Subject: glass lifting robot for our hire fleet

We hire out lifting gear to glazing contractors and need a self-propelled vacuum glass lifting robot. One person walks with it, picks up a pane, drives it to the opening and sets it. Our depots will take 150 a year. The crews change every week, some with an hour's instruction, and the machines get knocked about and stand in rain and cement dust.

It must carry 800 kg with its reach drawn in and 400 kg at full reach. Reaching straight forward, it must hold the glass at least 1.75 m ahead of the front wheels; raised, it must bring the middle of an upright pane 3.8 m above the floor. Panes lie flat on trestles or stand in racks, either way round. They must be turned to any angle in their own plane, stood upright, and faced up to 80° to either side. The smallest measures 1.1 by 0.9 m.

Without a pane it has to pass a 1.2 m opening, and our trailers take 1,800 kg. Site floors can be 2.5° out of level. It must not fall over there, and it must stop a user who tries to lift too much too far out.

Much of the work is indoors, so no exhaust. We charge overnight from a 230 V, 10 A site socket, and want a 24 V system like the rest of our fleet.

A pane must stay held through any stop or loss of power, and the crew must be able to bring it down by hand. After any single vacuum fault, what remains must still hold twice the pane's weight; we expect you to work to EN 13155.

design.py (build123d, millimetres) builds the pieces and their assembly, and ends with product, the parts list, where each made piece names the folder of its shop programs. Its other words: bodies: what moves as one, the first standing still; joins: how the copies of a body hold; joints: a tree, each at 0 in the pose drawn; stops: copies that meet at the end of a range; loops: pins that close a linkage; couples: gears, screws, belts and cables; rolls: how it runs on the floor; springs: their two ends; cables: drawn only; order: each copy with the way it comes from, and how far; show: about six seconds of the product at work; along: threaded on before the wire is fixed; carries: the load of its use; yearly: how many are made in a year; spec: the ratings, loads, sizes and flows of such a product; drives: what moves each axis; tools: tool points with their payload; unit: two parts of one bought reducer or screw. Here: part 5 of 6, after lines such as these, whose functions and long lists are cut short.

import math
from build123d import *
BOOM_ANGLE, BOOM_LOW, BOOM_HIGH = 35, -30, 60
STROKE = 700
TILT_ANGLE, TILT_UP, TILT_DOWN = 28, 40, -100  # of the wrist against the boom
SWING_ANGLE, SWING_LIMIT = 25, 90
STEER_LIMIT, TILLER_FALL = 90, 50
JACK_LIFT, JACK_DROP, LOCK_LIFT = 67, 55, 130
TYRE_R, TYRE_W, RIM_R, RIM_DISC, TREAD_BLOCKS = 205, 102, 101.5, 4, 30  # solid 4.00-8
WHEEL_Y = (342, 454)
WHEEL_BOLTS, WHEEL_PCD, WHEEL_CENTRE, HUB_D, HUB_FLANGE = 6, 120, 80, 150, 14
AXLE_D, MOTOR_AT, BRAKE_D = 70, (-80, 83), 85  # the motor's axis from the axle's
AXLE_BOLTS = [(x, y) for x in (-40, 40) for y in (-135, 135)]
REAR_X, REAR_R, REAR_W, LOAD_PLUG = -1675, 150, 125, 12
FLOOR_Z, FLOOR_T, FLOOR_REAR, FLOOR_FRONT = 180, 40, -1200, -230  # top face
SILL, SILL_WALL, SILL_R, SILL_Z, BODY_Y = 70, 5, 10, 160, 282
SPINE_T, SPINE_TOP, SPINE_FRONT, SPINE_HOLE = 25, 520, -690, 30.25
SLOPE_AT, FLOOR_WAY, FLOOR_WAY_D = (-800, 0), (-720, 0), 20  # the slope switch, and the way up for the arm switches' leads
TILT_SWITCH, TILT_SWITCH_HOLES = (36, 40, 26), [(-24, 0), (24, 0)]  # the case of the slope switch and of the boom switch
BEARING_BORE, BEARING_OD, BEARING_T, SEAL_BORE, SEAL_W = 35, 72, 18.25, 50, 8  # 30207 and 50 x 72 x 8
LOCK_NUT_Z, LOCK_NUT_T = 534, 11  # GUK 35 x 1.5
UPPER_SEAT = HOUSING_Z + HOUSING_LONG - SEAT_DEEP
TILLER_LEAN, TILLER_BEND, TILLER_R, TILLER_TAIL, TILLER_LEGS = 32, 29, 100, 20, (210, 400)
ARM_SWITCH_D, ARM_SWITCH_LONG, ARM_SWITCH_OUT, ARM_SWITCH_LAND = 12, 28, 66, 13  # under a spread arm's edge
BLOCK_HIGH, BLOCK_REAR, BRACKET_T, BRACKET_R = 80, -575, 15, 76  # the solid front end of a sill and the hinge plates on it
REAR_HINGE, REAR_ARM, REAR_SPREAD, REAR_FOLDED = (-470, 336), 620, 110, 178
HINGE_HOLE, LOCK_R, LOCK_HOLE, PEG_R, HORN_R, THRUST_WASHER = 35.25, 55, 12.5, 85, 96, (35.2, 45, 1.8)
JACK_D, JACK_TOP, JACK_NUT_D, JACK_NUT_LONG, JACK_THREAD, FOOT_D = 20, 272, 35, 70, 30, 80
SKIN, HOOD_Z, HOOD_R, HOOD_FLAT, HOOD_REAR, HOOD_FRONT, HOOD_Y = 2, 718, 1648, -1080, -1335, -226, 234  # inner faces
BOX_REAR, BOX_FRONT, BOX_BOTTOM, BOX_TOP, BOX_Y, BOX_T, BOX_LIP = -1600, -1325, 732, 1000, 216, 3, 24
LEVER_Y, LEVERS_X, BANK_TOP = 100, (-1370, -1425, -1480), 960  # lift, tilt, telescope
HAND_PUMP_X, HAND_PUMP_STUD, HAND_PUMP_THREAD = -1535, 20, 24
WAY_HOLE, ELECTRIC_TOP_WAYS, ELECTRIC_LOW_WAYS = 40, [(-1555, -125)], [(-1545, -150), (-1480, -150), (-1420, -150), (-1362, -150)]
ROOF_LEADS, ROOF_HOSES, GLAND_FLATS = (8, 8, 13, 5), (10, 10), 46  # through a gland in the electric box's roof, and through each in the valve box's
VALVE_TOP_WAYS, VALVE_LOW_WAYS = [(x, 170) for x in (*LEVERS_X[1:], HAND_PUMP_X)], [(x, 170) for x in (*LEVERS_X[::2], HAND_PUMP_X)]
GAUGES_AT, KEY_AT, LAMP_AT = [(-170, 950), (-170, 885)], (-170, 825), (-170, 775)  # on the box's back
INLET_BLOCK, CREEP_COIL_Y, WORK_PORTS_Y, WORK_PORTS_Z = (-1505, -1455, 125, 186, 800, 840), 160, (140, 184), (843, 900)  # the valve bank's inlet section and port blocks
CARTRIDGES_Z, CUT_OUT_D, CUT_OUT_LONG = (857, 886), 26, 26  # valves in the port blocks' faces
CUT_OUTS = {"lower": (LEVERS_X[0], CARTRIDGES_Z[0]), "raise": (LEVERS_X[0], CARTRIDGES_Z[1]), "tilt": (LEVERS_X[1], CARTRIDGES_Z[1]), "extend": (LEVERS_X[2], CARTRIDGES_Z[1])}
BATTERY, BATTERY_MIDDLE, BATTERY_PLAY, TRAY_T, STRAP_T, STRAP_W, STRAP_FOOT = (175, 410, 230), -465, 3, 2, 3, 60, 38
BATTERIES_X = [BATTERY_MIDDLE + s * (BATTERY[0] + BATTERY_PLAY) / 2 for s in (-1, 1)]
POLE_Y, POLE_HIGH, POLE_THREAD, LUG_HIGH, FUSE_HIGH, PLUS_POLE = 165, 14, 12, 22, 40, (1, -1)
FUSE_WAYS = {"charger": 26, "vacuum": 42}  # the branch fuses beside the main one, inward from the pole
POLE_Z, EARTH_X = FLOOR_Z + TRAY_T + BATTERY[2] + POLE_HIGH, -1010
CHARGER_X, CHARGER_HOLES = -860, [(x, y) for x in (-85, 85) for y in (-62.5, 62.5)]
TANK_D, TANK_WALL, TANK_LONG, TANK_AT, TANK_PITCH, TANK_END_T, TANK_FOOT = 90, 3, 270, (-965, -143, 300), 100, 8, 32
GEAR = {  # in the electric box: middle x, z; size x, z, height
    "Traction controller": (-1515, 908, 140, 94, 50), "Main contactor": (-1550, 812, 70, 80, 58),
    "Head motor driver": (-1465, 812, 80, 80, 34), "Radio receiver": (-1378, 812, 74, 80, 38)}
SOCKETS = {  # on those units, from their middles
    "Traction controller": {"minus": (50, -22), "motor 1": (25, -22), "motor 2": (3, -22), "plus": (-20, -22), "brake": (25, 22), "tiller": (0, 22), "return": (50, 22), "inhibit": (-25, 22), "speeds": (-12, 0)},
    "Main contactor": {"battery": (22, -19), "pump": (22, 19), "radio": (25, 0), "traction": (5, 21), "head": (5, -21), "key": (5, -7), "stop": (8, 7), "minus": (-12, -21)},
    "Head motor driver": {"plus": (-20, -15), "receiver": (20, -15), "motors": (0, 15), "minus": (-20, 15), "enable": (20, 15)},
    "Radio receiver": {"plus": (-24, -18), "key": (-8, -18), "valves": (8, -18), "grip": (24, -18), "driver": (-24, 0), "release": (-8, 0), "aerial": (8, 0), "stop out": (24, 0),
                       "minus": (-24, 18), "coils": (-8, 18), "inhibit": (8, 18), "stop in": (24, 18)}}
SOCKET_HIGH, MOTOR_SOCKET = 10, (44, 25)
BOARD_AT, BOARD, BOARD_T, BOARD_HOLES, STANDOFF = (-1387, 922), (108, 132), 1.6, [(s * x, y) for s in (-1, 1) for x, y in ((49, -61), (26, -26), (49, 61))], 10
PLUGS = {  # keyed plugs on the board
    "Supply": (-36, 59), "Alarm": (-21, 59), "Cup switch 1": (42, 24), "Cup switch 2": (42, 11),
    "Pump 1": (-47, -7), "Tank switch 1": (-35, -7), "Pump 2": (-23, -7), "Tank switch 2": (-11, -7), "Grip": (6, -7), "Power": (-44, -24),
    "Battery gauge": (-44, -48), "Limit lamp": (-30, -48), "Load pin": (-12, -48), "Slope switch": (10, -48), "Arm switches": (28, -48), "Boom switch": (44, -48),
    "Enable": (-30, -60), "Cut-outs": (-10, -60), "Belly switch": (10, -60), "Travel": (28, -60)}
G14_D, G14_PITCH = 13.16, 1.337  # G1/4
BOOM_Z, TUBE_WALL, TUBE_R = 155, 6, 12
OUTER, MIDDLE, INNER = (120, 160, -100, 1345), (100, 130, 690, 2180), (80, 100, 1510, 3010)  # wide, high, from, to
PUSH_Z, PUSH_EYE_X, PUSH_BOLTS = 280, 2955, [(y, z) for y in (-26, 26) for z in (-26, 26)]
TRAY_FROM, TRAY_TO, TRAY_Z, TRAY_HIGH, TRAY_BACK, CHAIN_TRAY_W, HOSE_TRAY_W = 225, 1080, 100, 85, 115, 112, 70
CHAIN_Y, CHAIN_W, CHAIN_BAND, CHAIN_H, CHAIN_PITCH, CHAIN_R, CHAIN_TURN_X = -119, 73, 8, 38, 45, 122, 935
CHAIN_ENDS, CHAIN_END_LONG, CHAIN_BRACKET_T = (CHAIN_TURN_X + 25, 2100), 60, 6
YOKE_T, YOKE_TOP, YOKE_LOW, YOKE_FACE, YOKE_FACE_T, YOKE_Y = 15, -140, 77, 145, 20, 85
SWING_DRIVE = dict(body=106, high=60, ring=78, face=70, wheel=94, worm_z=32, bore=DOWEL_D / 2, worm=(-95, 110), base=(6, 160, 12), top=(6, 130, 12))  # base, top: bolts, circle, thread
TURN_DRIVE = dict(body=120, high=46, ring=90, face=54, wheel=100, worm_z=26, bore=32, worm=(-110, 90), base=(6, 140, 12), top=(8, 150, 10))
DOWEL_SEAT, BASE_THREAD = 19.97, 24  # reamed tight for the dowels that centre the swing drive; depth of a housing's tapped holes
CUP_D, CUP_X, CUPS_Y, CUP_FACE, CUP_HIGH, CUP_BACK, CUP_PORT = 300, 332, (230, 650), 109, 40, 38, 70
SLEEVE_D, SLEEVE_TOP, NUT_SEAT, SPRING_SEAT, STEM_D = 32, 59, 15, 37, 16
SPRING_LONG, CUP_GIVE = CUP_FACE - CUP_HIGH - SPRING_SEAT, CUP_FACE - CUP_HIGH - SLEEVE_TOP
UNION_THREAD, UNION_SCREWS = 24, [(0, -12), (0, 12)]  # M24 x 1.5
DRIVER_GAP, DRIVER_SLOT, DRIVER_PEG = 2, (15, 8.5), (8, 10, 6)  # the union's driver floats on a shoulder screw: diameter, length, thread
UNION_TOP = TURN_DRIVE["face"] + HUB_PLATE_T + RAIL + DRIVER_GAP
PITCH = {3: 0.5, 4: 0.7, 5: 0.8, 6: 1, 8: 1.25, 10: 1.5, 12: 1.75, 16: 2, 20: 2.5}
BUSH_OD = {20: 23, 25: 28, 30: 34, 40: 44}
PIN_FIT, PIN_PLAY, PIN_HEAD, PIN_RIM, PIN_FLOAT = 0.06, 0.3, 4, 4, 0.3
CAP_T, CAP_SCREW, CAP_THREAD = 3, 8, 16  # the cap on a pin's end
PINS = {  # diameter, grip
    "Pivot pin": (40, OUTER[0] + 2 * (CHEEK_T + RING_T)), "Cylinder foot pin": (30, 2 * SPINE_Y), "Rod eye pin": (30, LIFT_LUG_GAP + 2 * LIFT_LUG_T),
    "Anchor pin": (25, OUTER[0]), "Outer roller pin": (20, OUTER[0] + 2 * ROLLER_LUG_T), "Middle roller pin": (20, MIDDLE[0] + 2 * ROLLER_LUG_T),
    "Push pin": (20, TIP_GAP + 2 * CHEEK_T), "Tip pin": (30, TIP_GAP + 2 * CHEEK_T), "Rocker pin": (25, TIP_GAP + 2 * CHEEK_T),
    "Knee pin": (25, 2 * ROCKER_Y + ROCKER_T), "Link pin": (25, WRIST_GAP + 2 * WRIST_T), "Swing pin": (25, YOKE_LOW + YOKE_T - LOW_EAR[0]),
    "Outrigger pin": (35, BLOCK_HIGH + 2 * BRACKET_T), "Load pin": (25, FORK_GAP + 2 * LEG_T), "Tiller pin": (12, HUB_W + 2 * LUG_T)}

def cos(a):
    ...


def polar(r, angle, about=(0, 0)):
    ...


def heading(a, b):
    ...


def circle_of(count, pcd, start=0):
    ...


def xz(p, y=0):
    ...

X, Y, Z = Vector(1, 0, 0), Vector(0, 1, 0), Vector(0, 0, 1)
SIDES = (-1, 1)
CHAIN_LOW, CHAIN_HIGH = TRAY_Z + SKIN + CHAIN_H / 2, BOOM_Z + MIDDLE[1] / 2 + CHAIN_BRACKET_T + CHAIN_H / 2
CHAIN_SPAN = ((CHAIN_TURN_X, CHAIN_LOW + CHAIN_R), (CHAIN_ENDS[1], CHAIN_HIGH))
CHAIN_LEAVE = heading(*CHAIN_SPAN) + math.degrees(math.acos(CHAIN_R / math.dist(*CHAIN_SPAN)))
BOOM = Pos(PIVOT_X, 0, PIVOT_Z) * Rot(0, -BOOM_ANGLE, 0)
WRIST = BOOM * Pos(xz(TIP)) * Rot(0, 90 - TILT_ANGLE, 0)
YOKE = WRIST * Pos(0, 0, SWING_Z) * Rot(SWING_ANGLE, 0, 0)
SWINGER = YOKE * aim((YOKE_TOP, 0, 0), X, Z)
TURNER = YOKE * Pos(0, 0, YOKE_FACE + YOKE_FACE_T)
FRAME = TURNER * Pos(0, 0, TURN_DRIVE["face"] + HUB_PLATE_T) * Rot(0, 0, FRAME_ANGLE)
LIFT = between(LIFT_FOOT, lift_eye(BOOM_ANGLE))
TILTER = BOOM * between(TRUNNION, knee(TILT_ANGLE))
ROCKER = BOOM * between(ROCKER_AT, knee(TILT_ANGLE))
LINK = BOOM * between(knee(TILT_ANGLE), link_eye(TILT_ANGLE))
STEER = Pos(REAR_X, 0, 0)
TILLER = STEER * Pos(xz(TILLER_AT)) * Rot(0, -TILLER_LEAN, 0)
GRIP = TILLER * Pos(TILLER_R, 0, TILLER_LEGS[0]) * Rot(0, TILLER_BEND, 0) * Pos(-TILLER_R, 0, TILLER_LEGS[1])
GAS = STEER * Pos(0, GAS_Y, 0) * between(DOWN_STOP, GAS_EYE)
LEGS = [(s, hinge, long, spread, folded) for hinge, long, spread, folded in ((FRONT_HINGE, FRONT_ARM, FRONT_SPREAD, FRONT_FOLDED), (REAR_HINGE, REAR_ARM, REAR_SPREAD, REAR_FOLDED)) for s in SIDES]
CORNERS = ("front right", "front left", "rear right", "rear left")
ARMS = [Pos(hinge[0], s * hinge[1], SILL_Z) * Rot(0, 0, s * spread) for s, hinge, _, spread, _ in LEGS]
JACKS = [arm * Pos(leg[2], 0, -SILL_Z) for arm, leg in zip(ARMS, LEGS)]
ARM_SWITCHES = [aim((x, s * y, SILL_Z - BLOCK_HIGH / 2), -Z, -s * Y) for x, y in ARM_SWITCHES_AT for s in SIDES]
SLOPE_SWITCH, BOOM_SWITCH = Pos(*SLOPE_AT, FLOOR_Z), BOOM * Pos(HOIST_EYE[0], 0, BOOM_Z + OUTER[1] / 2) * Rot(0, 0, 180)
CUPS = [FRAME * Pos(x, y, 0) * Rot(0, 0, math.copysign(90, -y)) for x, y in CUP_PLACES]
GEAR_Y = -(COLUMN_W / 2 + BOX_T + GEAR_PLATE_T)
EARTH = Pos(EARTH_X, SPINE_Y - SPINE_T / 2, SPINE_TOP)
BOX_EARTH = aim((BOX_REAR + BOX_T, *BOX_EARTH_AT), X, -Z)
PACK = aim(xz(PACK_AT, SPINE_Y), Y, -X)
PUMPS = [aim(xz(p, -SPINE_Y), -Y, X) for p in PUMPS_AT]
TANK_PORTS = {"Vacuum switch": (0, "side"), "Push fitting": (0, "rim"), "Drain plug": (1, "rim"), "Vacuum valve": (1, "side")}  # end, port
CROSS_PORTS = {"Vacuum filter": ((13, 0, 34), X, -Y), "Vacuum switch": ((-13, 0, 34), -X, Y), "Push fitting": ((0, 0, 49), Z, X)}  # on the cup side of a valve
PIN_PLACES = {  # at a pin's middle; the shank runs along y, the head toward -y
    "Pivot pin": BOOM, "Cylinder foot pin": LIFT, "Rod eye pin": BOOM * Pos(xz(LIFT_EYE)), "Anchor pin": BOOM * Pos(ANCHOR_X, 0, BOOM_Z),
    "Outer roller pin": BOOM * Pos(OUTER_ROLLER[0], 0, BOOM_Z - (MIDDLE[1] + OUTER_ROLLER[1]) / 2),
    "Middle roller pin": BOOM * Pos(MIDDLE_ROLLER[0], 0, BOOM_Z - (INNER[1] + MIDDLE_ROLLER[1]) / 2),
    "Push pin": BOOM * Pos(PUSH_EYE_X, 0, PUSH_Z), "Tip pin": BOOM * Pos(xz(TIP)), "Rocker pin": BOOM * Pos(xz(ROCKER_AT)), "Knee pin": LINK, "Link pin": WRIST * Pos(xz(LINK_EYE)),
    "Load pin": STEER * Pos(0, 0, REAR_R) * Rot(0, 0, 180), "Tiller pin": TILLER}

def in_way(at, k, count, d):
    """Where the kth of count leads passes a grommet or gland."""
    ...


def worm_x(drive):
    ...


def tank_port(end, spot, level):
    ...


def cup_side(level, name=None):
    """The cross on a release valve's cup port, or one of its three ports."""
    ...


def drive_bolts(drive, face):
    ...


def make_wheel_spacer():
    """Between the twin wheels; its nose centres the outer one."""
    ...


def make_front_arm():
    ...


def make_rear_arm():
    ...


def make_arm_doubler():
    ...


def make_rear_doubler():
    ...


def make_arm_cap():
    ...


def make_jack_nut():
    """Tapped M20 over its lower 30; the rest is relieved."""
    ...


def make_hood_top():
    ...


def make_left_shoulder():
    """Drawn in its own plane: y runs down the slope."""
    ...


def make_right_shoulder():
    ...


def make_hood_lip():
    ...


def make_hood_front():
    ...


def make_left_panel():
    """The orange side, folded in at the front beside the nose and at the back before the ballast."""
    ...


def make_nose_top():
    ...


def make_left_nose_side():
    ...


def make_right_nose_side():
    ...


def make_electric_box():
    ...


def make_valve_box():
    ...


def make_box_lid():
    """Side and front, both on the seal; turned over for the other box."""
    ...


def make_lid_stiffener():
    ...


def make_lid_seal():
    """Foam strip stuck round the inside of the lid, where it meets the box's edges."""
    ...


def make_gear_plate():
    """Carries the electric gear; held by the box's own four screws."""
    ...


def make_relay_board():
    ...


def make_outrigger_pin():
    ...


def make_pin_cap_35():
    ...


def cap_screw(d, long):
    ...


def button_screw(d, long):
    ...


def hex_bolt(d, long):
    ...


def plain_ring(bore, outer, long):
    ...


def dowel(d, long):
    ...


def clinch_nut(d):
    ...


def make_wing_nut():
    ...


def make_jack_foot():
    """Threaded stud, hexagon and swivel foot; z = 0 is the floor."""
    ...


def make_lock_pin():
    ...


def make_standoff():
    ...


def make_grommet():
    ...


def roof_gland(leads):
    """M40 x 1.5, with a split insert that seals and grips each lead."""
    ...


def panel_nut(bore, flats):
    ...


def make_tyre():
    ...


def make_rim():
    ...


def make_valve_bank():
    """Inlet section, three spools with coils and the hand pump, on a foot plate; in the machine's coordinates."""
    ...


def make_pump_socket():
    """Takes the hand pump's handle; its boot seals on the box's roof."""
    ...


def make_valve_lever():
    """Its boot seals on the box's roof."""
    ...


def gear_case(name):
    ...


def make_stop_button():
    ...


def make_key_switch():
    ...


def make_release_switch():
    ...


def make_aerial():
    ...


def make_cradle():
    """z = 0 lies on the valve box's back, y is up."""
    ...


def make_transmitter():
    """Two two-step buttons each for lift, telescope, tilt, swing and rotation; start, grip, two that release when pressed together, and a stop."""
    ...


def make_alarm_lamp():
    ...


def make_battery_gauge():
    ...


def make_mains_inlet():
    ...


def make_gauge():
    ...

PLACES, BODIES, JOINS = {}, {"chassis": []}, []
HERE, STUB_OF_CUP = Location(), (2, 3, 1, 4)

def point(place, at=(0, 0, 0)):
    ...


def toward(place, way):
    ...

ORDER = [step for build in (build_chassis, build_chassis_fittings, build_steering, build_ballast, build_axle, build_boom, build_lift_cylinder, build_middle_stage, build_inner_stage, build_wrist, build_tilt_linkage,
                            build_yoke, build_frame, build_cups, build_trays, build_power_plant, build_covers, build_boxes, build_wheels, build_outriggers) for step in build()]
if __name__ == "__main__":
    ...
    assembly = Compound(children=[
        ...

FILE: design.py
        PLACES["Left panel"][0] * make_left_panel(),  # Left panel-1
        PLACES["Nose top"][0] * make_nose_top(),  # Nose top-1
        PLACES["Hood top"][0] * make_hood_top(),  # Hood top-1
        PLACES["Right nose side"][0] * make_right_nose_side(),  # Right nose side-1
        PLACES["Right shoulder"][0] * make_right_shoulder(),  # Right shoulder-1
        *[place * piece for piece in [make_hood_lip()] for place in PLACES["Hood lip"]],  # Hood lip
        PLACES["Left nose side"][0] * make_left_nose_side(),  # Left nose side-1
        PLACES["Left shoulder"][0] * make_left_shoulder(),  # Left shoulder-1
        PLACES["Hood front"][0] * make_hood_front(),  # Hood front-1
        PLACES["Gear plate"][0] * make_gear_plate(),  # Gear plate-1
        PLACES["Traction controller"][0] * gear_case("Traction controller"),  # Traction controller-1
        *[place * piece for piece in [cap_screw(4, 8)] for place in PLACES["Cap screw M4x8"]],  # Cap screw M4x8
        PLACES["Main contactor"][0] * gear_case("Main contactor"),  # Main contactor-1
        PLACES["Head motor driver"][0] * gear_case("Head motor driver"),  # Head motor driver-1
        PLACES["Radio receiver"][0] * gear_case("Radio receiver"),  # Radio receiver-1
        *[place * piece for piece in [make_standoff()] for place in PLACES["Standoff"]],  # Standoff
        PLACES["Relay board"][0] * make_relay_board(),  # Relay board-1
        *[place * piece for piece in [cap_screw(3, 6)] for place in PLACES["Cap screw M3x6"]],  # Cap screw M3x6
        PLACES["Electric box"][0] * make_electric_box(),  # Electric box-1
        *[place * piece for piece in [clinch_nut(5)] for place in PLACES["Lid nut"]],  # Lid nut
        *[place * piece for piece in [make_grommet()] for place in PLACES["Grommet"]],  # Grommet
        PLACES["Lead gland"][0] * roof_gland(ROOF_LEADS),  # Lead gland-1
        *[place * piece for piece in [panel_nut(WAY_HOLE, GLAND_FLATS)] for place in PLACES["Gland nut"]],  # Gland nut
        PLACES["Valve box"][0] * make_valve_box(),  # Valve box-1
        PLACES["Valve bank"][0] * make_valve_bank(),  # Valve bank-1
        *[place * piece for piece in [roof_gland(ROOF_HOSES)] for place in PLACES["Hose gland"]],  # Hose gland
        *[place * piece for piece in [cap_screw(8, 16)] for place in PLACES["Cap screw M8x16"]],  # Cap screw M8x16
        *[place * piece for piece in [make_valve_lever()] for place in PLACES["Valve lever"]],  # Valve lever
        PLACES["Pump socket"][0] * make_pump_socket(),  # Pump socket-1
        PLACES["Stop button"][0] * make_stop_button(),  # Stop button-1
        *[place * piece for piece in [panel_nut(22, 26)] for place in PLACES["Panel nut"]],  # Panel nut
        PLACES["Key switch"][0] * make_key_switch(),  # Key switch-1
        PLACES["Alarm lamp"][0] * make_alarm_lamp(),  # Alarm lamp-1
        PLACES["Limit lamp"][0] * make_alarm_lamp(),  # Limit lamp-1
        PLACES["Battery gauge"][0] * make_battery_gauge(),  # Battery gauge-1
        PLACES["Release switch"][0] * make_release_switch(),  # Release switch-1
        PLACES["Aerial"][0] * make_aerial(),  # Aerial-1
        PLACES["Mains inlet"][0] * make_mains_inlet(),  # Mains inlet-1
        *[place * piece for piece in [make_gauge()] for place in PLACES["Gauge"]],  # Gauge
        *[place * piece for piece in [panel_nut(G14_D, 17)] for place in PLACES["Gauge nut"]],  # Gauge nut
        PLACES["Cradle"][0] * make_cradle(),  # Cradle-1
        PLACES["Transmitter"][0] * make_transmitter(),  # Transmitter-1
        *[place * piece for piece in [button_screw(5, 10)] for place in PLACES["Button screw M5x10"]],  # Button screw M5x10
        *[place * piece for piece in [make_box_lid()] for place in PLACES["Box lid"]],  # Box lid
        *[place * piece for piece in [make_lid_seal()] for place in PLACES["Lid seal"]],  # Lid seal
        *[place * piece for piece in [make_lid_stiffener()] for place in PLACES["Lid stiffener"]],  # Lid stiffener
        *[place * piece for piece in [make_rim()] for place in PLACES["Rim"]],  # Rim
        *[place * piece for piece in [make_tyre()] for place in PLACES["Tyre"]],  # Tyre
        *[place * piece for piece in [make_wheel_spacer()] for place in PLACES["Wheel spacer"]],  # Wheel spacer
        *[place * piece for piece in [hex_bolt(12, 130)] for place in PLACES["Hex bolt M12x130"]],  # Hex bolt M12x130
        *[place * piece for piece in [make_front_arm()] for place in PLACES["Front arm"]],  # Front arm
        *[place * piece for piece in [make_arm_doubler()] for place in PLACES["Arm doubler"]],  # Arm doubler
        *[place * piece for piece in [make_arm_cap()] for place in PLACES["Arm cap"]],  # Arm cap
        *[place * piece for piece in [make_jack_nut()] for place in PLACES["Jack nut"]],  # Jack nut
        *[place * piece for piece in [make_jack_foot()] for place in PLACES["Jack foot"]],  # Jack foot
        *[place * piece for piece in [make_wing_nut()] for place in PLACES["Wing nut"]],  # Wing nut
        *[place * piece for piece in [dowel(5, 32)] for place in PLACES["Wing nut pin"]],  # Wing nut pin
        *[place * piece for piece in [plain_ring(*THRUST_WASHER)] for place in PLACES["Thrust washer"]],  # Thrust washer
        *[place * piece for piece in [make_outrigger_pin()] for place in PLACES["Outrigger pin"]],  # Outrigger pin
        *[place * piece for piece in [make_pin_cap_35()] for place in PLACES["Pin cap 35"]],  # Pin cap 35
        *[place * piece for piece in [cap_screw(8, 10)] for place in PLACES["Cap screw M8x10"]],  # Cap screw M8x10
        *[place * piece for piece in [make_lock_pin()] for place in PLACES["Lock pin"]],  # Lock pin
        *[place * piece for piece in [make_rear_arm()] for place in PLACES["Rear arm"]],  # Rear arm
        *[place * piece for piece in [make_rear_doubler()] for place in PLACES["Rear doubler"]],  # Rear doubler
    ])


# ================================================================ the product
ORANGE, BLACK, SILVER = "#f28c0f paint", "#1c1d20 paint", "zinc steel"
S355, S235, DC01, V2A, CRMO, POM = "structural steel S355", "mild steel S235", "steel DC01", "stainless steel 304", "alloy steel 42CrMo4", "acetal (POM)"
MADE = {
    (S355, ORANGE): ["Floor plate", "Sill", "Outrigger block", "Outrigger bracket", "Nose bar", "Spine", "Column side", "Column web", "Column boss", "Steering deck", "Steering housing", "Tail plate", "Steering stop",
                     "Outer tube", "Pivot cheek", "Pivot ring", "Lift lug", "Hoist lug", "Boom end plate", "Outer collar", "Outer roller lug", "Pad cover", "Rocker", "Rocker spacer", "Curved link", "Link spacer",
                     "Low ear", "Wrist web", "Wrist rib", "Top ear", "Wrist side", "Wrist boss", "Yoke face", "Yoke top", "Yoke bottom", "Front arm", "Rear arm", "Arm doubler", "Arm cap", "Jack nut",
                     "Hub plate", "Frame rail", "Inner rung", "Outer rung", "Cup stub", "Bar socket", "Bolt boss", "Cup bar", "Union driver", "Rear doubler", "Grease boss"],
    (S355, BLACK): ["Fork crown", "Fork leg", "Spindle", "Tiller hub", "Tiller lug", "Tiller stop", "Spring stud", "Tiller sleeve",
                    "Middle tube", "Middle collar", "Middle roller lug", "Chain bracket", "Inner tube", "Tip packer", "Tip top plate", "Tip belly plate", "Tip end plate", "Tip brace", "Tip cheek", "Trunnion bearing"],
    (S235, BLACK): ["Ballast plate", "Tiller stem", "Tank tube", "Tank end", "Panel stiffener", "Lid stiffener"],
    (S355, SILVER): ["Wheel spacer", "Seal ring", "Push spacer", "Link washer", "Rocker washer", "Cup sleeve"],
    (S235, SILVER): ["Gear plate", "Pin cap 20", "Pin cap 25", "Pin cap 30", "Pin cap 35", "Pin cap 40"],
    (CRMO, SILVER): [*[name for name in PINS if name != "Load pin"], "Outer roller", "Middle roller"],
    (DC01, ORANGE): ["Left panel", "Right panel"],
    (DC01, BLACK): ["Hood top", "Left shoulder", "Right shoulder", "Hood lip", "Hood front", "Nose top", "Left nose side", "Right nose side", "Electric box", "Valve box", "Box lid", "Battery tray", "Battery strap"],
    (V2A, "stainless steel"): ["Chain tray", "Hose tray", "Middle shim", "Inner shim", "Side shim"],
    (POM, "black plastic"): ["Outer guide", "Middle guide"],
    (POM, "#e6e2d6 plastic"): ["Middle pad", "Inner pad", "Side pad", "Mouth pad"],
    ("spring steel", SILVER): ["Cup spring"],
    ("FR4", "green plastic"): ["Relay board"]}
STANDARD = {"Cap screw": "ISO4762", "Button screw": "ISO7380", "Sunk screw": "ISO10642", "Hex bolt": "ISO4017", "Nut": "ISO4032", "Thin nut": "ISO4035", "Lock nut": "ISO7040", "Washer": "ISO7089"}


def thread(d, a, b, male=False, pitch=None):
    return {"male": male, "d": d, "pitch": pitch or PITCH[d], "from": list(a), "to": list(b)}


def tapped(d, spots, z0, z1):
    return [thread(d, (*p, z0), (*p, z1)) for p in spots]


def bought(name, finish, grams, material="steel", threads=(), **more):
    return {"bought": name, "finish": finish, "material": material, "grams": grams, **({"threads": list(threads)} if threads else {}), **more}


def slewing_pieces(name, drive, sold_as, grams, extra):
    housing, ring, worm, gearbox, motor = grams
    return {f"{name} {extra[0]}": bought(sold_as, *extra[1:]),
            name + " housing": bought(sold_as, ORANGE, housing, "cast iron", tapped(drive["base"][2], drive_bolts(drive, "base"), 0, BASE_THREAD)),
            name + " ring": bought(sold_as, ORANGE, ring, threads=tapped(drive["top"][2], drive_bolts(drive, "top"), drive["face"], drive["face"] - 22)),
            name + " worm": bought(sold_as, "steel", worm), name + " gearbox": bought(sold_as, "aluminium", gearbox, "aluminium"), name + " motor": bought(sold_as, BLACK, motor)}


def cylinder(name, sold_as, grams, threads=()):
    return {name + " barrel": bought(sold_as, BLACK, grams[0], threads=threads), name + " rod": bought(sold_as, "chrome", grams[1])}


TRANSAXLE = "transaxle gear motor 24 V 1200 W, 37:1, 2500 kg axle load on twin wheels, 50 mm hub shafts, with differential and spring-applied brake"
REMOTE = "radio remote transmitter, 10 two-step buttons, 4 plain ones and stop, with its cradle"
WHEEL, CASTOR, TAPER = "solid tyre 4.00-8, 102 wide, for twin fitting, on a split rim, 6 holes", "solid rubber wheel 300 x 125 with ball bearings, bore 25", "taper roller bearing 30207, 35 x 72 x 18.25"
STRUT, CUP, UNION = "gas spring with eyes 8/18, stroke 50, length 162, 500 N", "vacuum cup 300 with backing plate and steel stem", "rotary union for vacuum, 2 passages"
TILLER_HEAD, CHAIN = "tiller head 24 V with throttle, horn and belly switch, 1 NO and 1 NC", "drag chain 25 x 57, pitch 45, bend radius 100, with end brackets and strain relief"
G14_STUD = [thread(G14_D, (0, 0, 0), (0, 0, -8), True, G14_PITCH)]
POLE_BOLT = [thread(8, (0, 0, 0), (0, 0, 2 - POLE_THREAD), True)]
M22_BODY = [thread(22, (0, 0, 0), (0, 0, -44), True, 1)]
M40_BODY = [thread(WAY_HOLE, (0, 0, 0), (0, 0, -12), True, 1.5)]
PIECES = {name: {"folder": name.lower().replace(" ", "_"), "material": material, "finish": finish} for (material, finish), names in MADE.items() for name in names}
PIECES |= {name: {"bought": f"{STANDARD[name.rsplit(' ', 1)[0]]} {name.rsplit(' ', 1)[1]}"} for name in PLACES if name.rsplit(" ", 1)[0] in STANDARD}
PIECES |= {f"Bush {d}x{long}": bought(f"wrapped composite bush {d} x {BUSH_OD[d]} x {long}", "bronze", round((BUSH_OD[d] ** 2 - d * d) * long * 0.006)) for d, long in ((40, 40), (30, 30), (30, 20), (25, 20), (25, 10), (20, 20))}
PIECES |= {
    "Tie rod": {"bought": "ROD M20x600"}, "Snug": {"bought": "ISO2338 6x20"}, "Turn dowel": {"bought": "ISO2338 8x24"}, "Wing nut pin": {"bought": "ISO2338 5x32"},
    "Stud clip": {"bought": "DIN6799 6"}, "Tiller clip": {"bought": "DIN6799 9"}, "Clinch nut": {"bought": "CLINCH M6"}, "Lid nut": {"bought": "CLINCH M5"},
    "Flange nut M12": bought("serrated flange nut M12, DIN 6923", SILVER, 22, threads=tapped(12, [(0, 0)], 0, 12)),
    "Pull dowel": bought("pull dowel 20 x 30, tapped M10, DIN 7979", "steel", 62), "Thrust washer": bought("shim ring DIN 988 35 x 45 x 1.8", "steel", 9),
    "Circlip": bought("shaft circlip DIN 471 32 x 1.5, groove 30.3 x 1.6", "blackened spring steel", 3.5, "spring steel", flexible=True),
    "Load pin": bought("load measuring pin 25 x 164, 20 kN, 24 V, with two contacts that open under 1.7 and 3.5 kN", "stainless steel", 720, "stainless steel",
                       tapped(CAP_SCREW, [(0, 0)], -PINS["Load pin"][1] - PIN_FLOAT, CAP_THREAD - PINS["Load pin"][1] - PIN_FLOAT)),
    "Slope switch": bought("tilt switch 24 V, one axis, damped, contact opens beyond 3 degrees either way, IP67", "black plastic", 70, "PA6"),
    "Boom switch": bought("tilt switch 24 V, one axis, damped, output on under 20 degrees, IP67", "black plastic", 70, "PA6"),
    "Arm switch": bought("inductive switch M12 x 1, short, flush, 4 mm, 24 V 200 mA, PNP NO, IP67", "nickel", 18, "brass", [thread(ARM_SWITCH_D, (0, 0, 0), (0, 0, ARM_SWITCH_LONG), True, 1)]),
    "Switch nut": bought("lock nut M12 x 1", "nickel", 5, "brass", [thread(ARM_SWITCH_D, (0, 0, 0), (0, 0, 5), pitch=1)]),
    "Driver peg": bought("shoulder screw ISO 7379 8 x 10, M6", "blackened steel", 11, threads=[thread(DRIVER_PEG[2], (0, 0, 0), (0, 0, -11), True)]),
    "Bearing nut": bought("bearing lock nut GUK M35 x 1.5, 11 high, with nylon insert", "blackened steel", 75, threads=[thread(BEARING_BORE, (0, 0, 0), (0, 0, LOCK_NUT_T), pitch=1.5)]),
    "Bearing cup": bought(TAPER, "steel", 106), "Bearing cone": bought(TAPER, "steel", 214), "Shaft seal": bought("rotary shaft seal 50 x 72 x 8, type AS, nbr", "black rubber", 24, "rubber NBR"),
    "Transaxle": bought(TRANSAXLE, BLACK, 37000, threads=tapped(12, AXLE_BOLTS, FLOOR_Z - TYRE_R, -2)),
    "Half shaft": bought(TRANSAXLE, "steel", 4400, threads=tapped(12, circle_of(WHEEL_BOLTS, WHEEL_PCD), WHEEL_Y[0] - RIM_DISC / 2, WHEEL_Y[0] - RIM_DISC / 2 - HUB_FLANGE)),
    "Tyre": bought(WHEEL, "black rubber", 9500, "rubber"), "Rim": bought(WHEEL, "#3c3e42 paint", 2300),
    "Rear tyre": bought(CASTOR, "black rubber", 6300, "rubber"), "Rear hub": bought(CASTOR, "#3c3e42 paint", 6500, "cast iron"),
    "Gas spring": bought(STRUT, BLACK, 90), "Gas rod": bought(STRUT, "chrome", 50),
    "Tiller head": bought(TILLER_HEAD, "black plastic", 1700, "PA6"), "Belly button": bought(TILLER_HEAD, "red plastic", 60, "PA6"), "Throttle": bought(TILLER_HEAD, "red plastic", 40, "PA6"),
    "Jack foot": bought("levelling foot M20 x 214, base 80, 2000 kg", SILVER, 1150, threads=[thread(JACK_D, (0, 0, 58), (0, 0, JACK_TOP), True)]),
    "Wing nut": bought("wing nut M20, cross-drilled", SILVER, 160, threads=tapped(JACK_D, [(0, 0)], 0, 22)),
    "Lock pin": bought("detent pin 12 x 110 with ring and tapered nose, stainless", "stainless steel", 120, "stainless steel"),
    **cylinder("Lift", "hydraulic cylinder 70/40 x 600, eyes with self-lubricating bushes for 30 mm pins, with counterbalance valve, 210 bar", (13500, 9800)),
    **cylinder("Hidden", "hydraulic cylinder 50/30 x 700, fed through the rod, with double holding valve, 210 bar", (7000, 5600)),
    **cylinder("Push", "hydraulic cylinder 40/25 x 700, front flange, with double holding valve, 210 bar", (6200, 3400), [thread(8, (0, *p), (-14, *p)) for p in PUSH_BOLTS]),
    **cylinder("Tilt", "hydraulic cylinder 70/35 x 290, 30 mm trunnions, eye with self-lubricating bush, with double holding valve, 210 bar", (7900, 4200)),
    **slewing_pieces("Swing", SWING_DRIVE, "heavy slewing drive 7 inch, 3.5 kN m, worm gearbox 73:1, self-locking, with 24 V 300 W gear motor 100:1 and geared limit switch",
                     (11500, 7000, 400, 1000, 1600), ("limit switch", "black plastic", 200, "PA6")),
    **slewing_pieces("Turn", TURN_DRIVE, "slewing drive 7 inch, worm gearbox 73:1, self-locking, holds 10.4 kN m, with 24 V 300 W gear motor 40:1", (13150, 7500, 350, 1000, 1600), ("cover", ORANGE, 130)),
    "Union stem": bought(UNION, "stainless steel", 750, "stainless steel", [thread(UNION_THREAD, (0, 0, 0), (0, 0, -YOKE_FACE_T - 6), True, 1.5)]),
    "Union sleeve": bought(UNION, "aluminium", 240, "aluminium", tapped(6, UNION_SCREWS, UNION_TOP, UNION_TOP - 12)),
    "Cup plate": bought(CUP, "#e9e7e0 paint", 1250, "aluminium", [thread(12, (0, 0, NUT_SEAT - CUP_FACE), (0, 0, NUT_SEAT - CUP_FACE - 14), True), thread(G14_D, (CUP_PORT, 0, -CUP_BACK), (CUP_PORT, 0, -28), pitch=G14_PITCH)]),
    "Cup rubber": bought(CUP, "#efede6 plastic", 900, "silicone"), "Cup cock": bought("mini ball valve G1/4 with 8 mm push fitting", "nickel", 55, "brass", G14_STUD),
    "Manifold": bought("vacuum manifold, 1 into 4, 8 mm push fittings", "aluminium", 150, "aluminium"), "Tube plug": bought("tube end plug or cap, plug for tube 50 x 50 x 3-4", "black plastic", 17, "LDPE"),
    "Drag chain": bought(CHAIN, "black plastic", 1300, "PA6"), "Chain foot": bought(CHAIN, "black plastic", 70, "PA6"),
    "Battery": bought("AGM traction battery 12 V 120 Ah, M8 poles", "#3c3e42 plastic", 36000, "lead", tapped(8, [(0, s * POLE_Y) for s in SIDES], BATTERY[2] + POLE_HIGH, BATTERY[2] + POLE_HIGH - POLE_THREAD)),
    "Battery lug": bought("battery terminal with M8 bolt and insulating boot", "black rubber", 45, "brass", POLE_BOLT),
    "Battery fuse": bought("battery terminal fuse block, 250 A, 30 A and 10 A, with M8 bolt and insulating boot", "red rubber", 160, "brass", POLE_BOLT),
    "Battery pad": bought("self-adhesive cellular rubber strip 60 x 9, 340 long", "black rubber", 30, "rubber"), "Lid seal": bought("self-adhesive EPDM foam strip, 4 thick", "black rubber", 12, "rubber"),
    "Charger": bought("on-board battery charger 230 V to 24 V 20 A, with output fuse and thermal cut-out", "aluminium", 2800, "aluminium"), "Earth lug": bought("toothed ring terminal M6 for earthing", "brass", 2, "brass"),
    "Mains inlet": bought("mains inlet 230 V 10 A, IP67, with earth pin, fuse, cap and sealed back shell, 22 mm", "black plastic", 35, "PA6", M22_BODY),
    "Power pack": bought("hydraulic power pack 24 V 2000 W, 210 bar, 4.5 l/min, with tank and start relay", BLACK, 27500),
    "Valve bank": bought("hydraulic valve bank, 3 spools 4/3 with 24 V coils and spool switches, 4 cut-out valves 24 V 12 W with hand override, 2 sequence valves, relief valve, creep valve 0.3 l/min and hand pump 6 cm3",
                         BLACK, 14500, "cast iron", tapped(8, [(x, LEVER_Y) for x in LEVERS_X], BANK_TOP, BANK_TOP - 16) + tapped(HAND_PUMP_STUD, [(HAND_PUMP_X, LEVER_Y)], BANK_TOP, BANK_TOP - HAND_PUMP_THREAD)),
    "Pump socket": bought("hand pump lever socket M20 with boot", BLACK, 300, threads=[thread(HAND_PUMP_STUD, (0, 0, 0), (0, 0, -HAND_PUMP_STUD), True)]),
    "Pump handle": bought("hand pump lever tube 20 x 2.5 x 450", BLACK, 485), "Handle clip": bought("spring tool clip 19, for an M4 screw", "blackened spring steel", 5, "spring steel", flexible=True),
    "Valve lever": bought("valve hand lever M8 with boot and knob", BLACK, 110, threads=[thread(8, (0, 0, 0), (0, 0, -14), True)]),
    "Vacuum pump": bought("diaphragm vacuum pump 24 V 60 W, 32 l/min, with check valve", "aluminium", 1500, "aluminium"),
    "Vacuum switch": bought("vacuum switch G1/4, 24 V, two contacts", "black plastic", 120, "brass", G14_STUD), "Push fitting": bought("push-in fitting G1/4, 8 mm tube", "nickel", 18, "brass", G14_STUD),
    "Vacuum filter": bought("vacuum filter and water trap G1/4, with drain", "black plastic", 90, "PC", G14_STUD), "Drain plug": bought("screw plug G1/4 with seal", "nickel", 20, "brass", G14_STUD),
    "Vacuum valve": bought("latching solenoid valve 3/2, G1/4, 24 V 8 W, two windings, stays as set without power, with hand override", "black plastic", 260, "brass", G14_STUD + [thread(G14_D, (-16, 0, 26), (-6, 0, 26), pitch=G14_PITCH)]),
    "Vacuum cross": bought("cross fitting G1/4, one male and three female", "nickel", 110, "brass", G14_STUD + [thread(G14_D, at, Vector(at) - 9 * way, pitch=G14_PITCH) for at, way, _ in CROSS_PORTS.values()]),
    "Traction controller": bought("DC traction controller 24 V 200 A with brake output, inhibit, enable and two speed inputs", "aluminium", 700, "aluminium"), "Main contactor": bought("main contactor 24 V 250 A with 15 A and 60 A branch fuses", "black plastic", 600, "PA6"),
    "Head motor driver": bought("reversing motor driver 24 V 2 x 30 A, with enable, creep and limit switch inputs", "aluminium", 250, "aluminium"), "Radio receiver": bought("radio remote receiver 24 V, 16 outputs of 3 A, with two stop relays in series and aerial socket", "#d9b310 plastic", 300, "ABS"),
    "Transmitter": bought(REMOTE, "#d9b310 plastic", 280, "ABS"), "Cradle": bought(REMOTE, "black plastic", 90, "ABS"), "Aerial": bought("stub aerial 433 MHz for a 22 mm hole", "black plastic", 40, "PA6", [thread(22, (0, 0, 0), (0, 0, -14), True, 1)]),
    "Lead gland": bought("cable gland M40 x 1.5, IP68, split insert for 5, 8, 8 and 13", "black plastic", 55, "PA6", M40_BODY), "Hose gland": bought("cable gland M40 x 1.5, IP68, split insert for 2 x 10", "black plastic", 55, "PA6", M40_BODY),
    "Gland nut": bought("lock nut M40 x 1.5", "black plastic", 6, "PA6", [thread(WAY_HOLE, (0, 0, 0), (0, 0, 5), pitch=1.5)]),
    "Standoff": bought("hexagon spacer M3 x 10, male-female", "brass", 2, "brass", [thread(3, (0, 0, 0), (0, 0, -4.5), True), thread(3, (0, 0, STANDOFF), (0, 0, STANDOFF - 7))]),
    "Grommet": bought("rubber grommet for a 40 mm hole, 40 x 32, 3 mm panel", "black rubber", 6, "rubber", flexible=True),
    "Stop button": bought("emergency stop button 22 mm, 40 mm head, twist release, 2 NC", "red plastic", 60, "PA6", M22_BODY),
    "Key switch": bought("key switch 22 mm, 24 V 10 A", "black plastic", 70, "PA6", M22_BODY), "Alarm lamp": bought("signal lamp with buzzer 22 mm, 6 to 30 V", "red plastic", 30, "PC", M22_BODY),
    "Limit lamp": bought("amber signal lamp with pulsed buzzer 22 mm, 24 V", "#e8a013 plastic", 30, "PC", M22_BODY),
    "Battery gauge": bought("battery charge indicator 22 mm, 24 V, with an output under 30 % charge", "black plastic", 30, "PC", M22_BODY),
    "Release switch": bought("selector switch 22 mm, 2 positions, 2 NO, 24 V 10 A", "black plastic", 50, "PA6", M22_BODY),
    "Panel nut": bought("panel nut M22 x 1", "black plastic", 2, "PA6", [thread(22, (0, 0, 0), (0, 0, 5), pitch=1)]),
    "Gauge": bought("back-entry pressure gauge 50, vacuum -1 to 0 bar, G1/4", BLACK, 90, threads=[thread(G14_D, (0, 0, 0), (0, 0, -13), True, G14_PITCH)]),
    "Gauge nut": bought("lock nut G1/4", "brass", 6, "brass", [thread(G14_D, (0, 0, 0), (0, 0, 5), pitch=G14_PITCH)])}
PIECES["Jack nut"]["threads"] = tapped(JACK_D, [(0, 0)], 0, JACK_THREAD)


def joint(name, kind, on, moves, place, axis, span=None, **more):
    return {"name": name, "type": kind, "on": on, "moves": moves, "at": point(place), "axis": toward(place, axis), **({"range": list(span)} if span else {}), **more}


def closes(a, b, place):
    return {"between": [a, b], "at": point(place), "axis": [0, 1, 0]}


def jacks(lift):
    return {corner + " jack": lift * 360 / PITCH[JACK_D] for corner in CORNERS}


def worm_place(place, drive):
    return place * Pos(worm_x(drive), 0, drive["worm_z"])


JOINTS = [
    joint("right drive", "hinge", "chassis", "right wheels", Pos(0, -WHEEL_Y[0], TYRE_R), Y), joint("left drive", "hinge", "chassis", "left wheels", Pos(0, WHEEL_Y[0], TYRE_R), Y),
    joint("steer", "hinge", "chassis", "steering", STEER * Pos(0, 0, UPPER_SEAT), Z, (-STEER_LIMIT, STEER_LIMIT), holds_by="hand"),
    joint("rear wheel", "hinge", "steering", "rear wheel", STEER * Pos(0, 0, REAR_R), Y),
    joint("tiller", "hinge", "steering", "tiller", TILLER, -Y, (0, TILLER_FALL), holds_by=["Gas spring-1", "Gas rod-1"]),
    joint("gas spring", "hinge", "steering", "gas spring", GAS, -Y), joint("gas rod", "slide", "gas spring", "gas rod", GAS, X),
    joint("lift", "hinge", "chassis", "boom", BOOM, -Y, (BOOM_LOW - BOOM_ANGLE, BOOM_HIGH - BOOM_ANGLE)),
    joint("lift barrel", "hinge", "chassis", "lift barrel", LIFT, -Y), joint("lift rod", "slide", "lift barrel", "lift rod", LIFT, X),
    joint("telescope 1", "slide", "boom", "middle stage", BOOM * Pos(OUTER[3], 0, BOOM_Z), X, (-STROKE, 0)),
    joint("telescope 2", "slide", "middle stage", "inner stage", BOOM * Pos(MIDDLE[3], 0, BOOM_Z), X, (-STROKE, 0)),
    joint("outer roller", "hinge", "boom", "outer roller", PIN_PLACES["Outer roller pin"], Y), joint("middle roller", "hinge", "middle stage", "middle roller", PIN_PLACES["Middle roller pin"], Y),
    joint("tilt", "hinge", "inner stage", "wrist", WRIST, -Y, (TILT_DOWN - TILT_ANGLE, TILT_UP - TILT_ANGLE)),
    joint("rocker", "hinge", "inner stage", "rocker", ROCKER, -Y), joint("link", "hinge", "rocker", "link", LINK, -Y),
    joint("tilt barrel", "hinge", "inner stage", "tilt barrel", TILTER, -Y), joint("tilt rod", "slide", "tilt barrel", "tilt rod", TILTER, X),
    joint("swing", "hinge", "wrist", "yoke", YOKE, X, (-SWING_LIMIT - SWING_ANGLE, SWING_LIMIT - SWING_ANGLE)), joint("swing worm", "hinge", "yoke", "swing worm", worm_place(SWINGER, SWING_DRIVE), Y),
    joint("rotation", "hinge", "yoke", "frame", FRAME, Z), joint("turn worm", "hinge", "yoke", "turn worm", worm_place(TURNER, TURN_DRIVE), Y)]
STOPS = [{"joint": "tiller", "at": 0, "between": ["Tiller stem-1", "Tiller stop-1"]}, {"joint": "tiller", "at": TILLER_FALL, "between": ["Tiller stem-1", "Spring stud-1"]},
         {"joint": "steer", "at": STEER_LIMIT, "between": ["Tiller lug-1", "Steering stop-1"]}, {"joint": "steer", "at": -STEER_LIMIT, "between": ["Tiller lug-2", "Steering stop-2"]}]
for k, (corner, (s, _, _, spread, fold), arm, jack) in enumerate(zip(CORNERS, LEGS, ARMS, JACKS), 1):
    raised, bracket = JACK_LIFT * 360 / PITCH[JACK_D], "Outrigger bracket-4" if s > 0 else "Outrigger bracket-1"
    JOINTS += [joint(corner + " lock", "slide", "chassis", corner + " lock", arm * Pos(LOCK_R, 0, 0), Z, (0, LOCK_LIFT), loose=True),
               joint(corner + " arm", "hinge", "chassis", corner + " arm", arm, s * Z, (0, fold - spread), holds_by=[f"Lock pin-{k}", bracket],
                     after={corner + " jack": raised, **({corner.replace("front", "rear") + " arm": REAR_FOLDED - REAR_SPREAD} if "front" in corner else {})}),
               joint(corner + " jack", "screw", corner + " arm", corner + " jack", jack * Pos(0, 0, SILL_Z), Z, (-JACK_DROP * 360 / PITCH[JACK_D], raised), pitch=PITCH[JACK_D])]
    STOPS += [{"joint": corner + " arm", "at": at, "between": [f"Cap screw M8x10-{k}", bracket]} for at in (0, fold - spread)]

for k, cup in enumerate(CUPS, 1):
    JOINTS += [joint(f"cup {k}", "slide", "frame", f"cup {k}", cup * Pos(0, 0, SPRING_SEAT), Z, (-CUP_GIVE, 0))]
    STOPS += [{"joint": f"cup {k}", "at": at, "between": [f"{name}-{k}", f"Cup sleeve-{k}"]} for at, name in ((0, "Flange nut M12"), (-CUP_GIVE, "Cup plate"))]

# ================================================================ cables and hoses
RUBBER, RED, PALE, EARTH_GREEN = "black rubber", "red rubber", "#d8d4c4 plastic", "green rubber"


def via(body, place, *points):
    return [(body, Vector(point(place, p))) for p in points]


def fixed(*points):
    return via("chassis", HERE, *points)


def cable(d, finish, way):
    """way gives the corners; each is rounded as far as its legs allow, widely where it hangs free."""
    legs = [b[1] - a[1] for a, b in zip(way, way[1:])]
    room = [leg.length * (0.9 if k in (0, len(legs) - 1) else 0.49) for k, leg in enumerate(legs)]
    marks = [(*way[0], legs[0])]
    for k, (body, corner) in enumerate(way[1:-1]):
        bend = 4 * d if body == "chassis" and corner.Z < BOX_TOP else 150
        cut = min(max(bend * math.tan(math.radians(legs[k].get_angle(legs[k + 1])) / 2), 2), room[k], room[k + 1])
        marks += [(body, corner - legs[k].normalized() * cut, legs[k]), (body, corner + legs[k + 1].normalized() * cut, legs[k + 1])]
    return {"d": d, "finish": finish, "through": [[body, [round(c, 1) for c in at], [round(c, 3) for c in leg.normalized()]] for body, at, leg in marks + [(*way[-1], legs[-1])]]}


def terminal(name, socket=None):
    """The end of a lead on a unit's socket, or on a board plug, in the electric box."""
    (x, z), (u, v), high = (GEAR[name][:2], SOCKETS[name][socket], GEAR[name][4]) if socket else (BOARD_AT, PLUGS[name], STANDOFF + BOARD_T)
    return fixed((x + u, GEAR_Y - high, z + v), (x + u, -160, z + v))


def panel_end(at):
    return fixed((BOX_REAR + 90, *at), (BOX_REAR + 44, *at))

def under_hood(ways, bundles, side):
    """Leads that go down through a box's grommets and forward between column and side panel. A lead: diameter, finish, its way in the box, its way on."""
    made, lane = [], 0
    for at, leads in zip(ways, bundles):
        for k, (d, finish, inside, onward) in enumerate(leads):
            spot, y, z = in_way(at, k, len(leads), d), side * (102 - 19 * (lane % 3)), 562 + 19 * (lane // 3)
            ahead = onward[0][1].X > HOOD_REAR
            down = fixed((*spot, BOX_BOTTOM - 20), (spot[0] - 10, y, z), (-1250, y, z)) if ahead else fixed((*spot, 670))
            made.append(cable(d, finish, inside + fixed((*spot, BOX_BOTTOM + 42)) + down + onward))
            lane += ahead
    return made


def battery_pole(k, side, inward=0):
    x, y, z = BATTERIES_X[k], side * (POLE_Y - inward), POLE_Z + (FUSE_HIGH if (k, side) == PLUS_POLE else LUG_HIGH)
    return fixed((x, y, z + 55), (x, y, z))


def at_port(port, long, clear=22, lane=-225):
    """Comes down from above to the end of a fitting of the vacuum set."""
    x, _, z = point(port, (0, 0, long + clear))
    y = lane - (z - TANK_AT[2]) / 5
    return fixed((x, y, 560), (x, y, z)) + via("chassis", port, (0, 0, long + clear), (0, 0, long))


def on_tank(name, level):
    return tank_port(*TANK_PORTS[name], level)


def on_cross(name, level, long, clear):
    """Comes straight down to the end of a fitting on a valve's cup side."""
    end = via("chassis", cup_side(level, name), (0, 0, long + clear), (0, 0, long))
    x, y, z = end[0][1]
    return fixed((x - 12 * (level < 0), y, 560)) + end


def pump_to_tank(pump, level):
    port = on_tank("Push fitting", level)
    x, _, z = point(port, (0, 0, 70))
    return via("chassis", pump, (8, 0, 114), (8, 0, 175)) + fixed((x + 30, -255, 420), (x, -245, z)) + via("chassis", port, (0, 0, 70), (0, 0, 20))


def up_to_tray(at, k, count, d, side, y, z, lane=0):
    """From a box's roof round the boom's tail into a tray, close to the column and inside the tiller's sweep."""
    spot, out = in_way(at, k, count, d), side * (92 + 12 * k)
    return fixed((*spot, BOX_TOP - 36), (*spot, BOX_TOP + 110), (-1650 + 14 * lane, out, 1260)) + via("boom", BOOM, (-105 + 14 * lane, out, 90), (-125 + 14 * lane, out, 255 - 14 * lane), (150, out, 245 - 14 * lane), (300, y, z))


def through_chain(k):
    """Along the tray beside the drag chain, over in an upright loop into its foot, and through it; k counts the five leads."""
    y, (side_y, side_z), middle = CHAIN_Y + CHAIN_SLOTS[k], CHAIN_LANES[k], CHAIN_SPAN[0]
    step = (270 - CHAIN_LEAVE) / 4
    bend = [xz(polar(CHAIN_R / cos(step / 2), 270 - step * (n + 0.5), middle), y) for n in range(4)]
    turn, low, high = CHAIN_ENDS[0] + CHAIN_END_LONG + LOOP_R, CHAIN_LOW + 3, CHAIN_HIGH + 3
    loop = (turn - 4 * LOOP_R - side_z + TRAY_Z, side_y, side_z), (turn - 2 * LOOP_R, side_y, side_z + 2 * LOOP_R), (turn, y, low + 2 * LOOP_R), (turn, y, low), (CHAIN_ENDS[0], y, low)
    return via("boom", BOOM, *loop) + via("middle stage", BOOM, *bend, (CHAIN_ENDS[1], y, high), (CHAIN_ENDS[1] + CHAIN_END_LONG, y, high))


def coil(y, z, turns, start=0):
    """A spiral lead, wound as sold, that hangs beside the inner stage. Drawn in, 315 are left for it; the two hoses close up to 288, the lead to 260."""
    corners = []
    for n in range(4 * turns + 2):
        f = ((n + start) / (4 * turns + 3)) ** 1.15
        across, up = polar(COIL_R / cos(45), 90 - math.copysign(90, y) * n, (y, z + (COIL_START_Z - z) * (1 - f) ** 5))
        corners += via("middle stage" if n < 8 else "inner stage", BOOM, (COIL_X[0] + (COIL_X[1] - COIL_X[0]) * f, across, up))
    return corners


def cup_coil(place, a, b):
    """The coiled end of a cup's hose, behind the frame from a to b."""
    axis = place * Pos(*a, CUP_COIL_Z) * Rot(0, 0, heading(a, b))
    return via("frame", axis, *[(math.dist(a, b) * n / (4 * CUP_COIL_TURNS), *polar(CUP_COIL_R / cos(45), 90 * n)) for n in range(4 * CUP_COIL_TURNS + 1)])


def on_tilt_switch(body, place, clear):
    top = TILT_SWITCH[2] + SOCKET_HIGH
    return via(body, place, (0, 0, top + clear), (0, 0, top))


def from_arm_switch(place, k):
    """Clipped under the bracket and the floor plate, and up through that to the splice."""
    s, lane, (x, y) = SIDES[k % 2], ARM_LEADS_X[k // 2], FLOOR_WAY
    low, high, spot = SILL_Z - BLOCK_HIGH / 2 - BRACKET_T - 5, FLOOR_Z - FLOOR_T - 12, (x - 4 * SIDES[k // 2], y + 4 * s)
    return via("chassis", place, (ARM_SWITCH_D / 2, 0, ARM_SWITCH_LONG - 4)) + fixed((lane, s * 370, low), (lane, s * 195, low), (lane - 20, s * 140, high), (*spot, high), (*spot, FLOOR_Z + 30), ARM_SPLICE)


def to_axle(y):
    """Over the batteries and down into the nose."""
    return fixed((-1000, y - 25, 620), (-720, y - 10, 620), (-270, y, 460), (-240, y, 410))


def to_motor(motor):
    out, z = MOTOR_SOCKET
    return via("yoke", motor, (0, out + 35, z), (0, out, z))


def round_tip(y):
    """The slack under the tip pin."""
    return via("inner stage", BOOM, (3240, y, -40)) + via("wrist", BOOM, (3270, y, -185), (3365, y, -185)) + via("wrist", WRIST, (125, y, -20), (70, y - 20, 40))


CHAIN_LANES = [(-73, 108), (-73, 118), (-73, 130), (-163, 109), (-163, 121)]  # y, z in the tray
CHAIN_SLOTS, LOOP_R = (23.5, 14, 2, -10.7, -22.7), 60  # across the chain; the 10 mm hoses are DN5 thermoplastic, good for a radius of 35
COIL_X, COIL_START_Z, HOSE_COIL_Z, LEAD_COIL_Z, COIL_R, COIL_Y = (2215, 3230), 205, 85, 170, 26, 108
CUP_COIL_Z, CUP_COIL_R, CUP_COIL_TURNS = -50, 24, 6
ARM_LEADS_X, ARM_SPLICE, CUT_OUT_SPLICE = (-295, -425), (*FLOOR_WAY, FLOOR_Z + 80), (-1520, 200, 810)
TOP_WAY, LIFT_WAY, PUMP_WAY, LEAD_WAY = ELECTRIC_TOP_WAYS[0], *VALVE_LOW_WAYS
LIFT_VALVE = [via("lift barrel", LIFT, (x, 95, -60), (x, 30, -60)) for x in (170, 210)]
OVER_BATTERIES = fixed((-1000, -135, 600), (-720, -135, 600))
TO_VALVE_BOX = [fixed((-1580, -90, z), (-1580, 90, z), (LEAD_WAY[0], y, z + 20), (LEAD_WAY[0], y, 785)) for y, z in ((160, 620), (180, 605), (170, 635))]
TO_LOAD_PIN = fixed((-1530, -60, 610), (-1510, 0, 585), (-1482, 0, 545), (-1482, 0, 505), (-1510, 0, 460), (-1510, 0, 400), (-1450, 0, 290), (-1490, 20, 235))
TO_LOAD_PIN += via("steering", STEER, (120, 40, 290), (70, 94, 285), (0, 94, 285), (0, 94, REAR_R + 20))

# Mains, 230 V 10 A, only to charge: fused inlet -> three-core lead -> charger. Earth goes to a stud in the valve box, and from the charger to one on the spine; both seats are masked.
# Supply: two 12 V 120 Ah batteries in series, 24 V. The fuse block on the plus pole has 250 A for the power rail, 30 A for the charger (20 A, 4 mm2) and 10 A for the vacuum rail.
# Red and black leads of 13 are single cores of 35 mm2, those of 8 in the box 10 mm2; thinner ones outside the box are multi-core and carry their own return.
# Power rail, 24 V 250 A, behind the main contactor. Its coil runs through the key switch, the stop button and the receiver's stop relays:
#   either stop, or a lost radio link, cuts pump, traction and head motors, and drops the cut-out valves.
#   traction controller, 200 A at most -> transaxle motor and its brake; throttle and belly switch come by the tiller lead.
#     The spool switches and the receiver inhibit it while a cylinder or a head motor works, so the rail carries either its 200 A or the 170 A of the next two.
#   start relay, switched by the spool switches -> power pack, 110 A
#   head motor driver, fused 60 A, 2 x 30 A -> swing and rotation motors; the head lead has 4 x 4 mm2, and three cores for the swing's limit switch
#   15 A branch -> the receiver's outputs, 3 A each -> spool coils, creep valve, the head motor driver's inputs, and the grip and vent pulses
#   15 A branch -> relay board, fused 3 A -> four cut-out valves, 0.5 A each, the spool switches, the head motor driver's enable and the traction controller's speeds
# Vacuum rail, 24 V 10 A, behind the key switch only, so that a stop never drops the glass. It keeps the receiver alive. The relay board has a fuse for each pump and one for the rest:
#   each tank switch -> its pump, 2.5 A, on at 65 % vacuum and off at 75; load pin, slope, boom and arm switches and battery gauge, 0.2 A in all
# Grip and release: the grip button latches both valves to the tanks. Two buttons, with the release switch on, latch them back: the cups stay vented, the tanks shut and are pumped down.
#   No stop or loss of power moves them. The same pulses latch a relay, which arms the cup switches: under 60 % vacuum the red lamp sounds, but only while gripping.
#   A 9 V battery sounds it if the rail fails while a cup switch feels a pane. The amber lamp pulses for a cut-out or a battery under 30 %.
# Cut-outs: each valve leads its work port to tank unless it has power, whatever lever or button is held; a broken lead counts as a trip. Drawing in has none, and always works.
#   lower, tilt: over 1.7 kN on the load pin, against tipping forward. Boom level and out, it trips at 330 kg on the tyres and 450 on the front jacks.
#     The rear jacks are set only to touch: weight that they take off the rear wheel trips it early.
#   raise, extend, swing, rotate: also a cross slope under 3 degrees, no vacuum alarm, and the boom under 20 degrees or all four arms spread (their switches are in series, and the board restores the volts that they drop).
#     With 800 kg swung right round, it then takes over 8 degrees to tip it sideways on the tyres, and 15 on the jacks.
#   raise: also the belly switch's NC contact, so that a hand between the parked tiller and the boom's tail stops the lift.
# Travel: 1.4 m/s unladen with the boom under 20 degrees; 0.7 m/s with a pane, if the load pin has 3.5 kN and nothing is cut out; else 0.15 m/s, which is 27 J at most.
#   None when overloaded, or when cut out with the boom up.
CABLES = under_hood(ELECTRIC_LOW_WAYS[::-1], [
    [(13, RED, terminal("Main contactor", "battery"), OVER_BATTERIES + battery_pole(*PLUS_POLE)),
     (13, RUBBER, terminal("Traction controller", "minus"), fixed((-1000, -160, 575), (-700, -160, 575)) + battery_pole(0, -1)),
     (13, RED, terminal("Main contactor", "pump"), fixed((-1210, 0, 640), (-1200, 160, 640), (-755, 160, 610)) + via("chassis", PACK, (-190, 105, 85)))],
    [*[(13, finish, terminal("Traction controller", socket), to_axle(y) + fixed((MOTOR_AT[0], y, 410), (MOTOR_AT[0], y, TYRE_R + MOTOR_AT[1] + 76))) for finish, socket, y in ((RED, "motor 1", -76), (RUBBER, "motor 2", -104))],
     (5, RUBBER, terminal("Traction controller", "brake"), to_axle(-125) + fixed((MOTOR_AT[0] - 40, -125, 400), (MOTOR_AT[0] - 40, -125, TYRE_R + MOTOR_AT[1] + 48)))],
    [*[(6, RUBBER, terminal(f"Pump {k}"), via("chassis", pump, (-70, 90, 45), (-70, 31, 45))) for k, pump in enumerate(PUMPS, 1)],
     *[(5, RUBBER, terminal(f"Tank switch {k}"), at_port(on_tank("Vacuum switch", level), 68)) for k, level in enumerate(SIDES, 1)],
     *[(5, RUBBER, terminal(f"Cup switch {k}"), fixed((-1100, -215, 620)) + on_cross("Vacuum switch", level, 68, 30 - 8 * level)) for k, level in enumerate(SIDES, 1)],
     *[(5, RUBBER, terminal("Radio receiver", "valves"), fixed((-1100, -200, 640)) + at_port(on_tank("Vacuum valve", level), 80, lane=-115)) for level in SIDES],
     (5, RUBBER, terminal("Slope switch"), fixed((-1000, -80, 640), (-740, -15, 620), (-740, -15, 330)) + on_tilt_switch("chassis", SLOPE_SWITCH, 50)),
     (5, RUBBER, terminal("Arm switches"), fixed((-1000, -70, 650), (*FLOOR_WAY, 630), ARM_SPLICE)),
     (4, RUBBER, terminal("Traction controller", "inhibit"), TO_VALVE_BOX[2] + fixed((-1530, 132, 805), (-1530, 132, INLET_BLOCK[5]))),
     (4, RED, panel_end(KEY_AT)[::-1], fixed((-1000, -120, 615), (-720, -120, 615)) + battery_pole(*PLUS_POLE, FUSE_WAYS["vacuum"]))],
    [*[(6, PALE, fixed((BOX_REAR + 13, *at), (BOX_REAR + 65, *at)), fixed((-1100, -160, 690), (-900, -250, 600)) + on_cross("Push fitting", level, 20, 22)) for at, level in zip(GAUGES_AT, SIDES)],
     *[(8, RUBBER, (fixed((-1530, -145, 900)) + up_to_tray(TOP_WAY, k, len(ROOF_LEADS), 8, -1, *CHAIN_LANES[k]) + through_chain(k))[::-1], fixed((-1100, -180, 660)) + on_cross("Vacuum filter", level, 60, 45 - 8 * level)) for k, level in enumerate(SIDES)],
     (8, RUBBER, terminal("Traction controller", "tiller"), fixed((-1640, -70, 640)) + via("steering", STEER, (10, -20, 720)) + via("tiller", TILLER, (26, 0, TILLER_LEGS[0])) + via("tiller", GRIP, (26, 0, -TILLER_LEGS[1]), (26, 0, -90), (56, 0, -40), (56, 0, 50), (27, 0, 50))),
     (8, RUBBER, terminal("Load pin"), TO_LOAD_PIN),
     (8, RUBBER, terminal("Radio receiver", "coils"), TO_VALVE_BOX[0][:-1] + fixed((HAND_PUMP_X, 160, 790), (HAND_PUMP_X, LEVER_Y, 790), (LEVERS_X[2] - 21, LEVER_Y, 790))),
     (6, RUBBER, terminal("Cut-outs"), TO_VALVE_BOX[1] + fixed(CUT_OUT_SPLICE))]], -1)
CABLES += [cable(4, RUBBER, fixed(CUT_OUT_SPLICE, (x - 29, CUT_OUT_SPLICE[1], z - 60), (x - 29, CUT_OUT_SPLICE[1], z), (x - CUT_OUT_D / 2, CUT_OUT_SPLICE[1], z))) for x, z in CUT_OUTS.values()]
CABLES += [cable(4, RUBBER, fixed(CUT_OUT_SPLICE, (-1512, 132, 810), (-1512, 132, INLET_BLOCK[5]))),  # feeds the spool switches
           cable(4, RUBBER, fixed((LEVERS_X[2], LEVER_Y + 21, 782), (-1430, 140, 778), (-1430, CREEP_COIL_Y, 782), (-1430, CREEP_COIL_Y, 804))),  # on from the spool coils to the creep valve
           cable(5, RUBBER, terminal("Boom switch") + up_to_tray(TOP_WAY, 3, len(ROOF_LEADS), 5, -1, 0, 0)[:5] + via("boom", BOOM, (60, 0, 242), (270, 0, 242)) + on_tilt_switch("boom", BOOM_SWITCH, 60))]
CABLES += [cable(4, RUBBER, from_arm_switch(place, k)) for k, place in enumerate(ARM_SWITCHES)]
CABLES += [cable(13, RED, battery_pole(0, 1)[::-1] + battery_pole(1, 1)),
           cable(13, RUBBER, via("chassis", PACK, (-228, 62, 85), (-228, 190, 85)) + battery_pole(0, -1)),
           cable(5, RED, fixed((CHARGER_X + 75, -70, 555), (-600, -100, 555)) + battery_pole(*PLUS_POLE, FUSE_WAYS["charger"])),
           cable(5, RUBBER, fixed((CHARGER_X + 75, -90, 545), (-700, -120, 545)) + battery_pole(0, -1)),
           cable(4, EARTH_GREEN, via("chassis", EARTH, (18, 0, 3.5), (40, 0, 3.5), (48, -25, 30)) + fixed((CHARGER_X - 75, 35, SPINE_TOP + 30))),
           cable(4, EARTH_GREEN, via("chassis", BOX_EARTH, (18, 0, 3.5), (34, 0, 3.5), (60, 26, 30), (64, 26, 60), (64, 0, 60), (64, 0, 44 - BOX_T))),
           cable(13, RED, terminal("Main contactor", "traction")[:1] + fixed((-1545, -190, 805), (-1535, -190, 917)) + terminal("Traction controller", "plus")[:1]),
           cable(8, RED, terminal("Main contactor", "head") + terminal("Head motor driver", "plus")[::-1]),
           cable(8, RUBBER, terminal("Traction controller", "return") + terminal("Head motor driver", "minus")[::-1])]
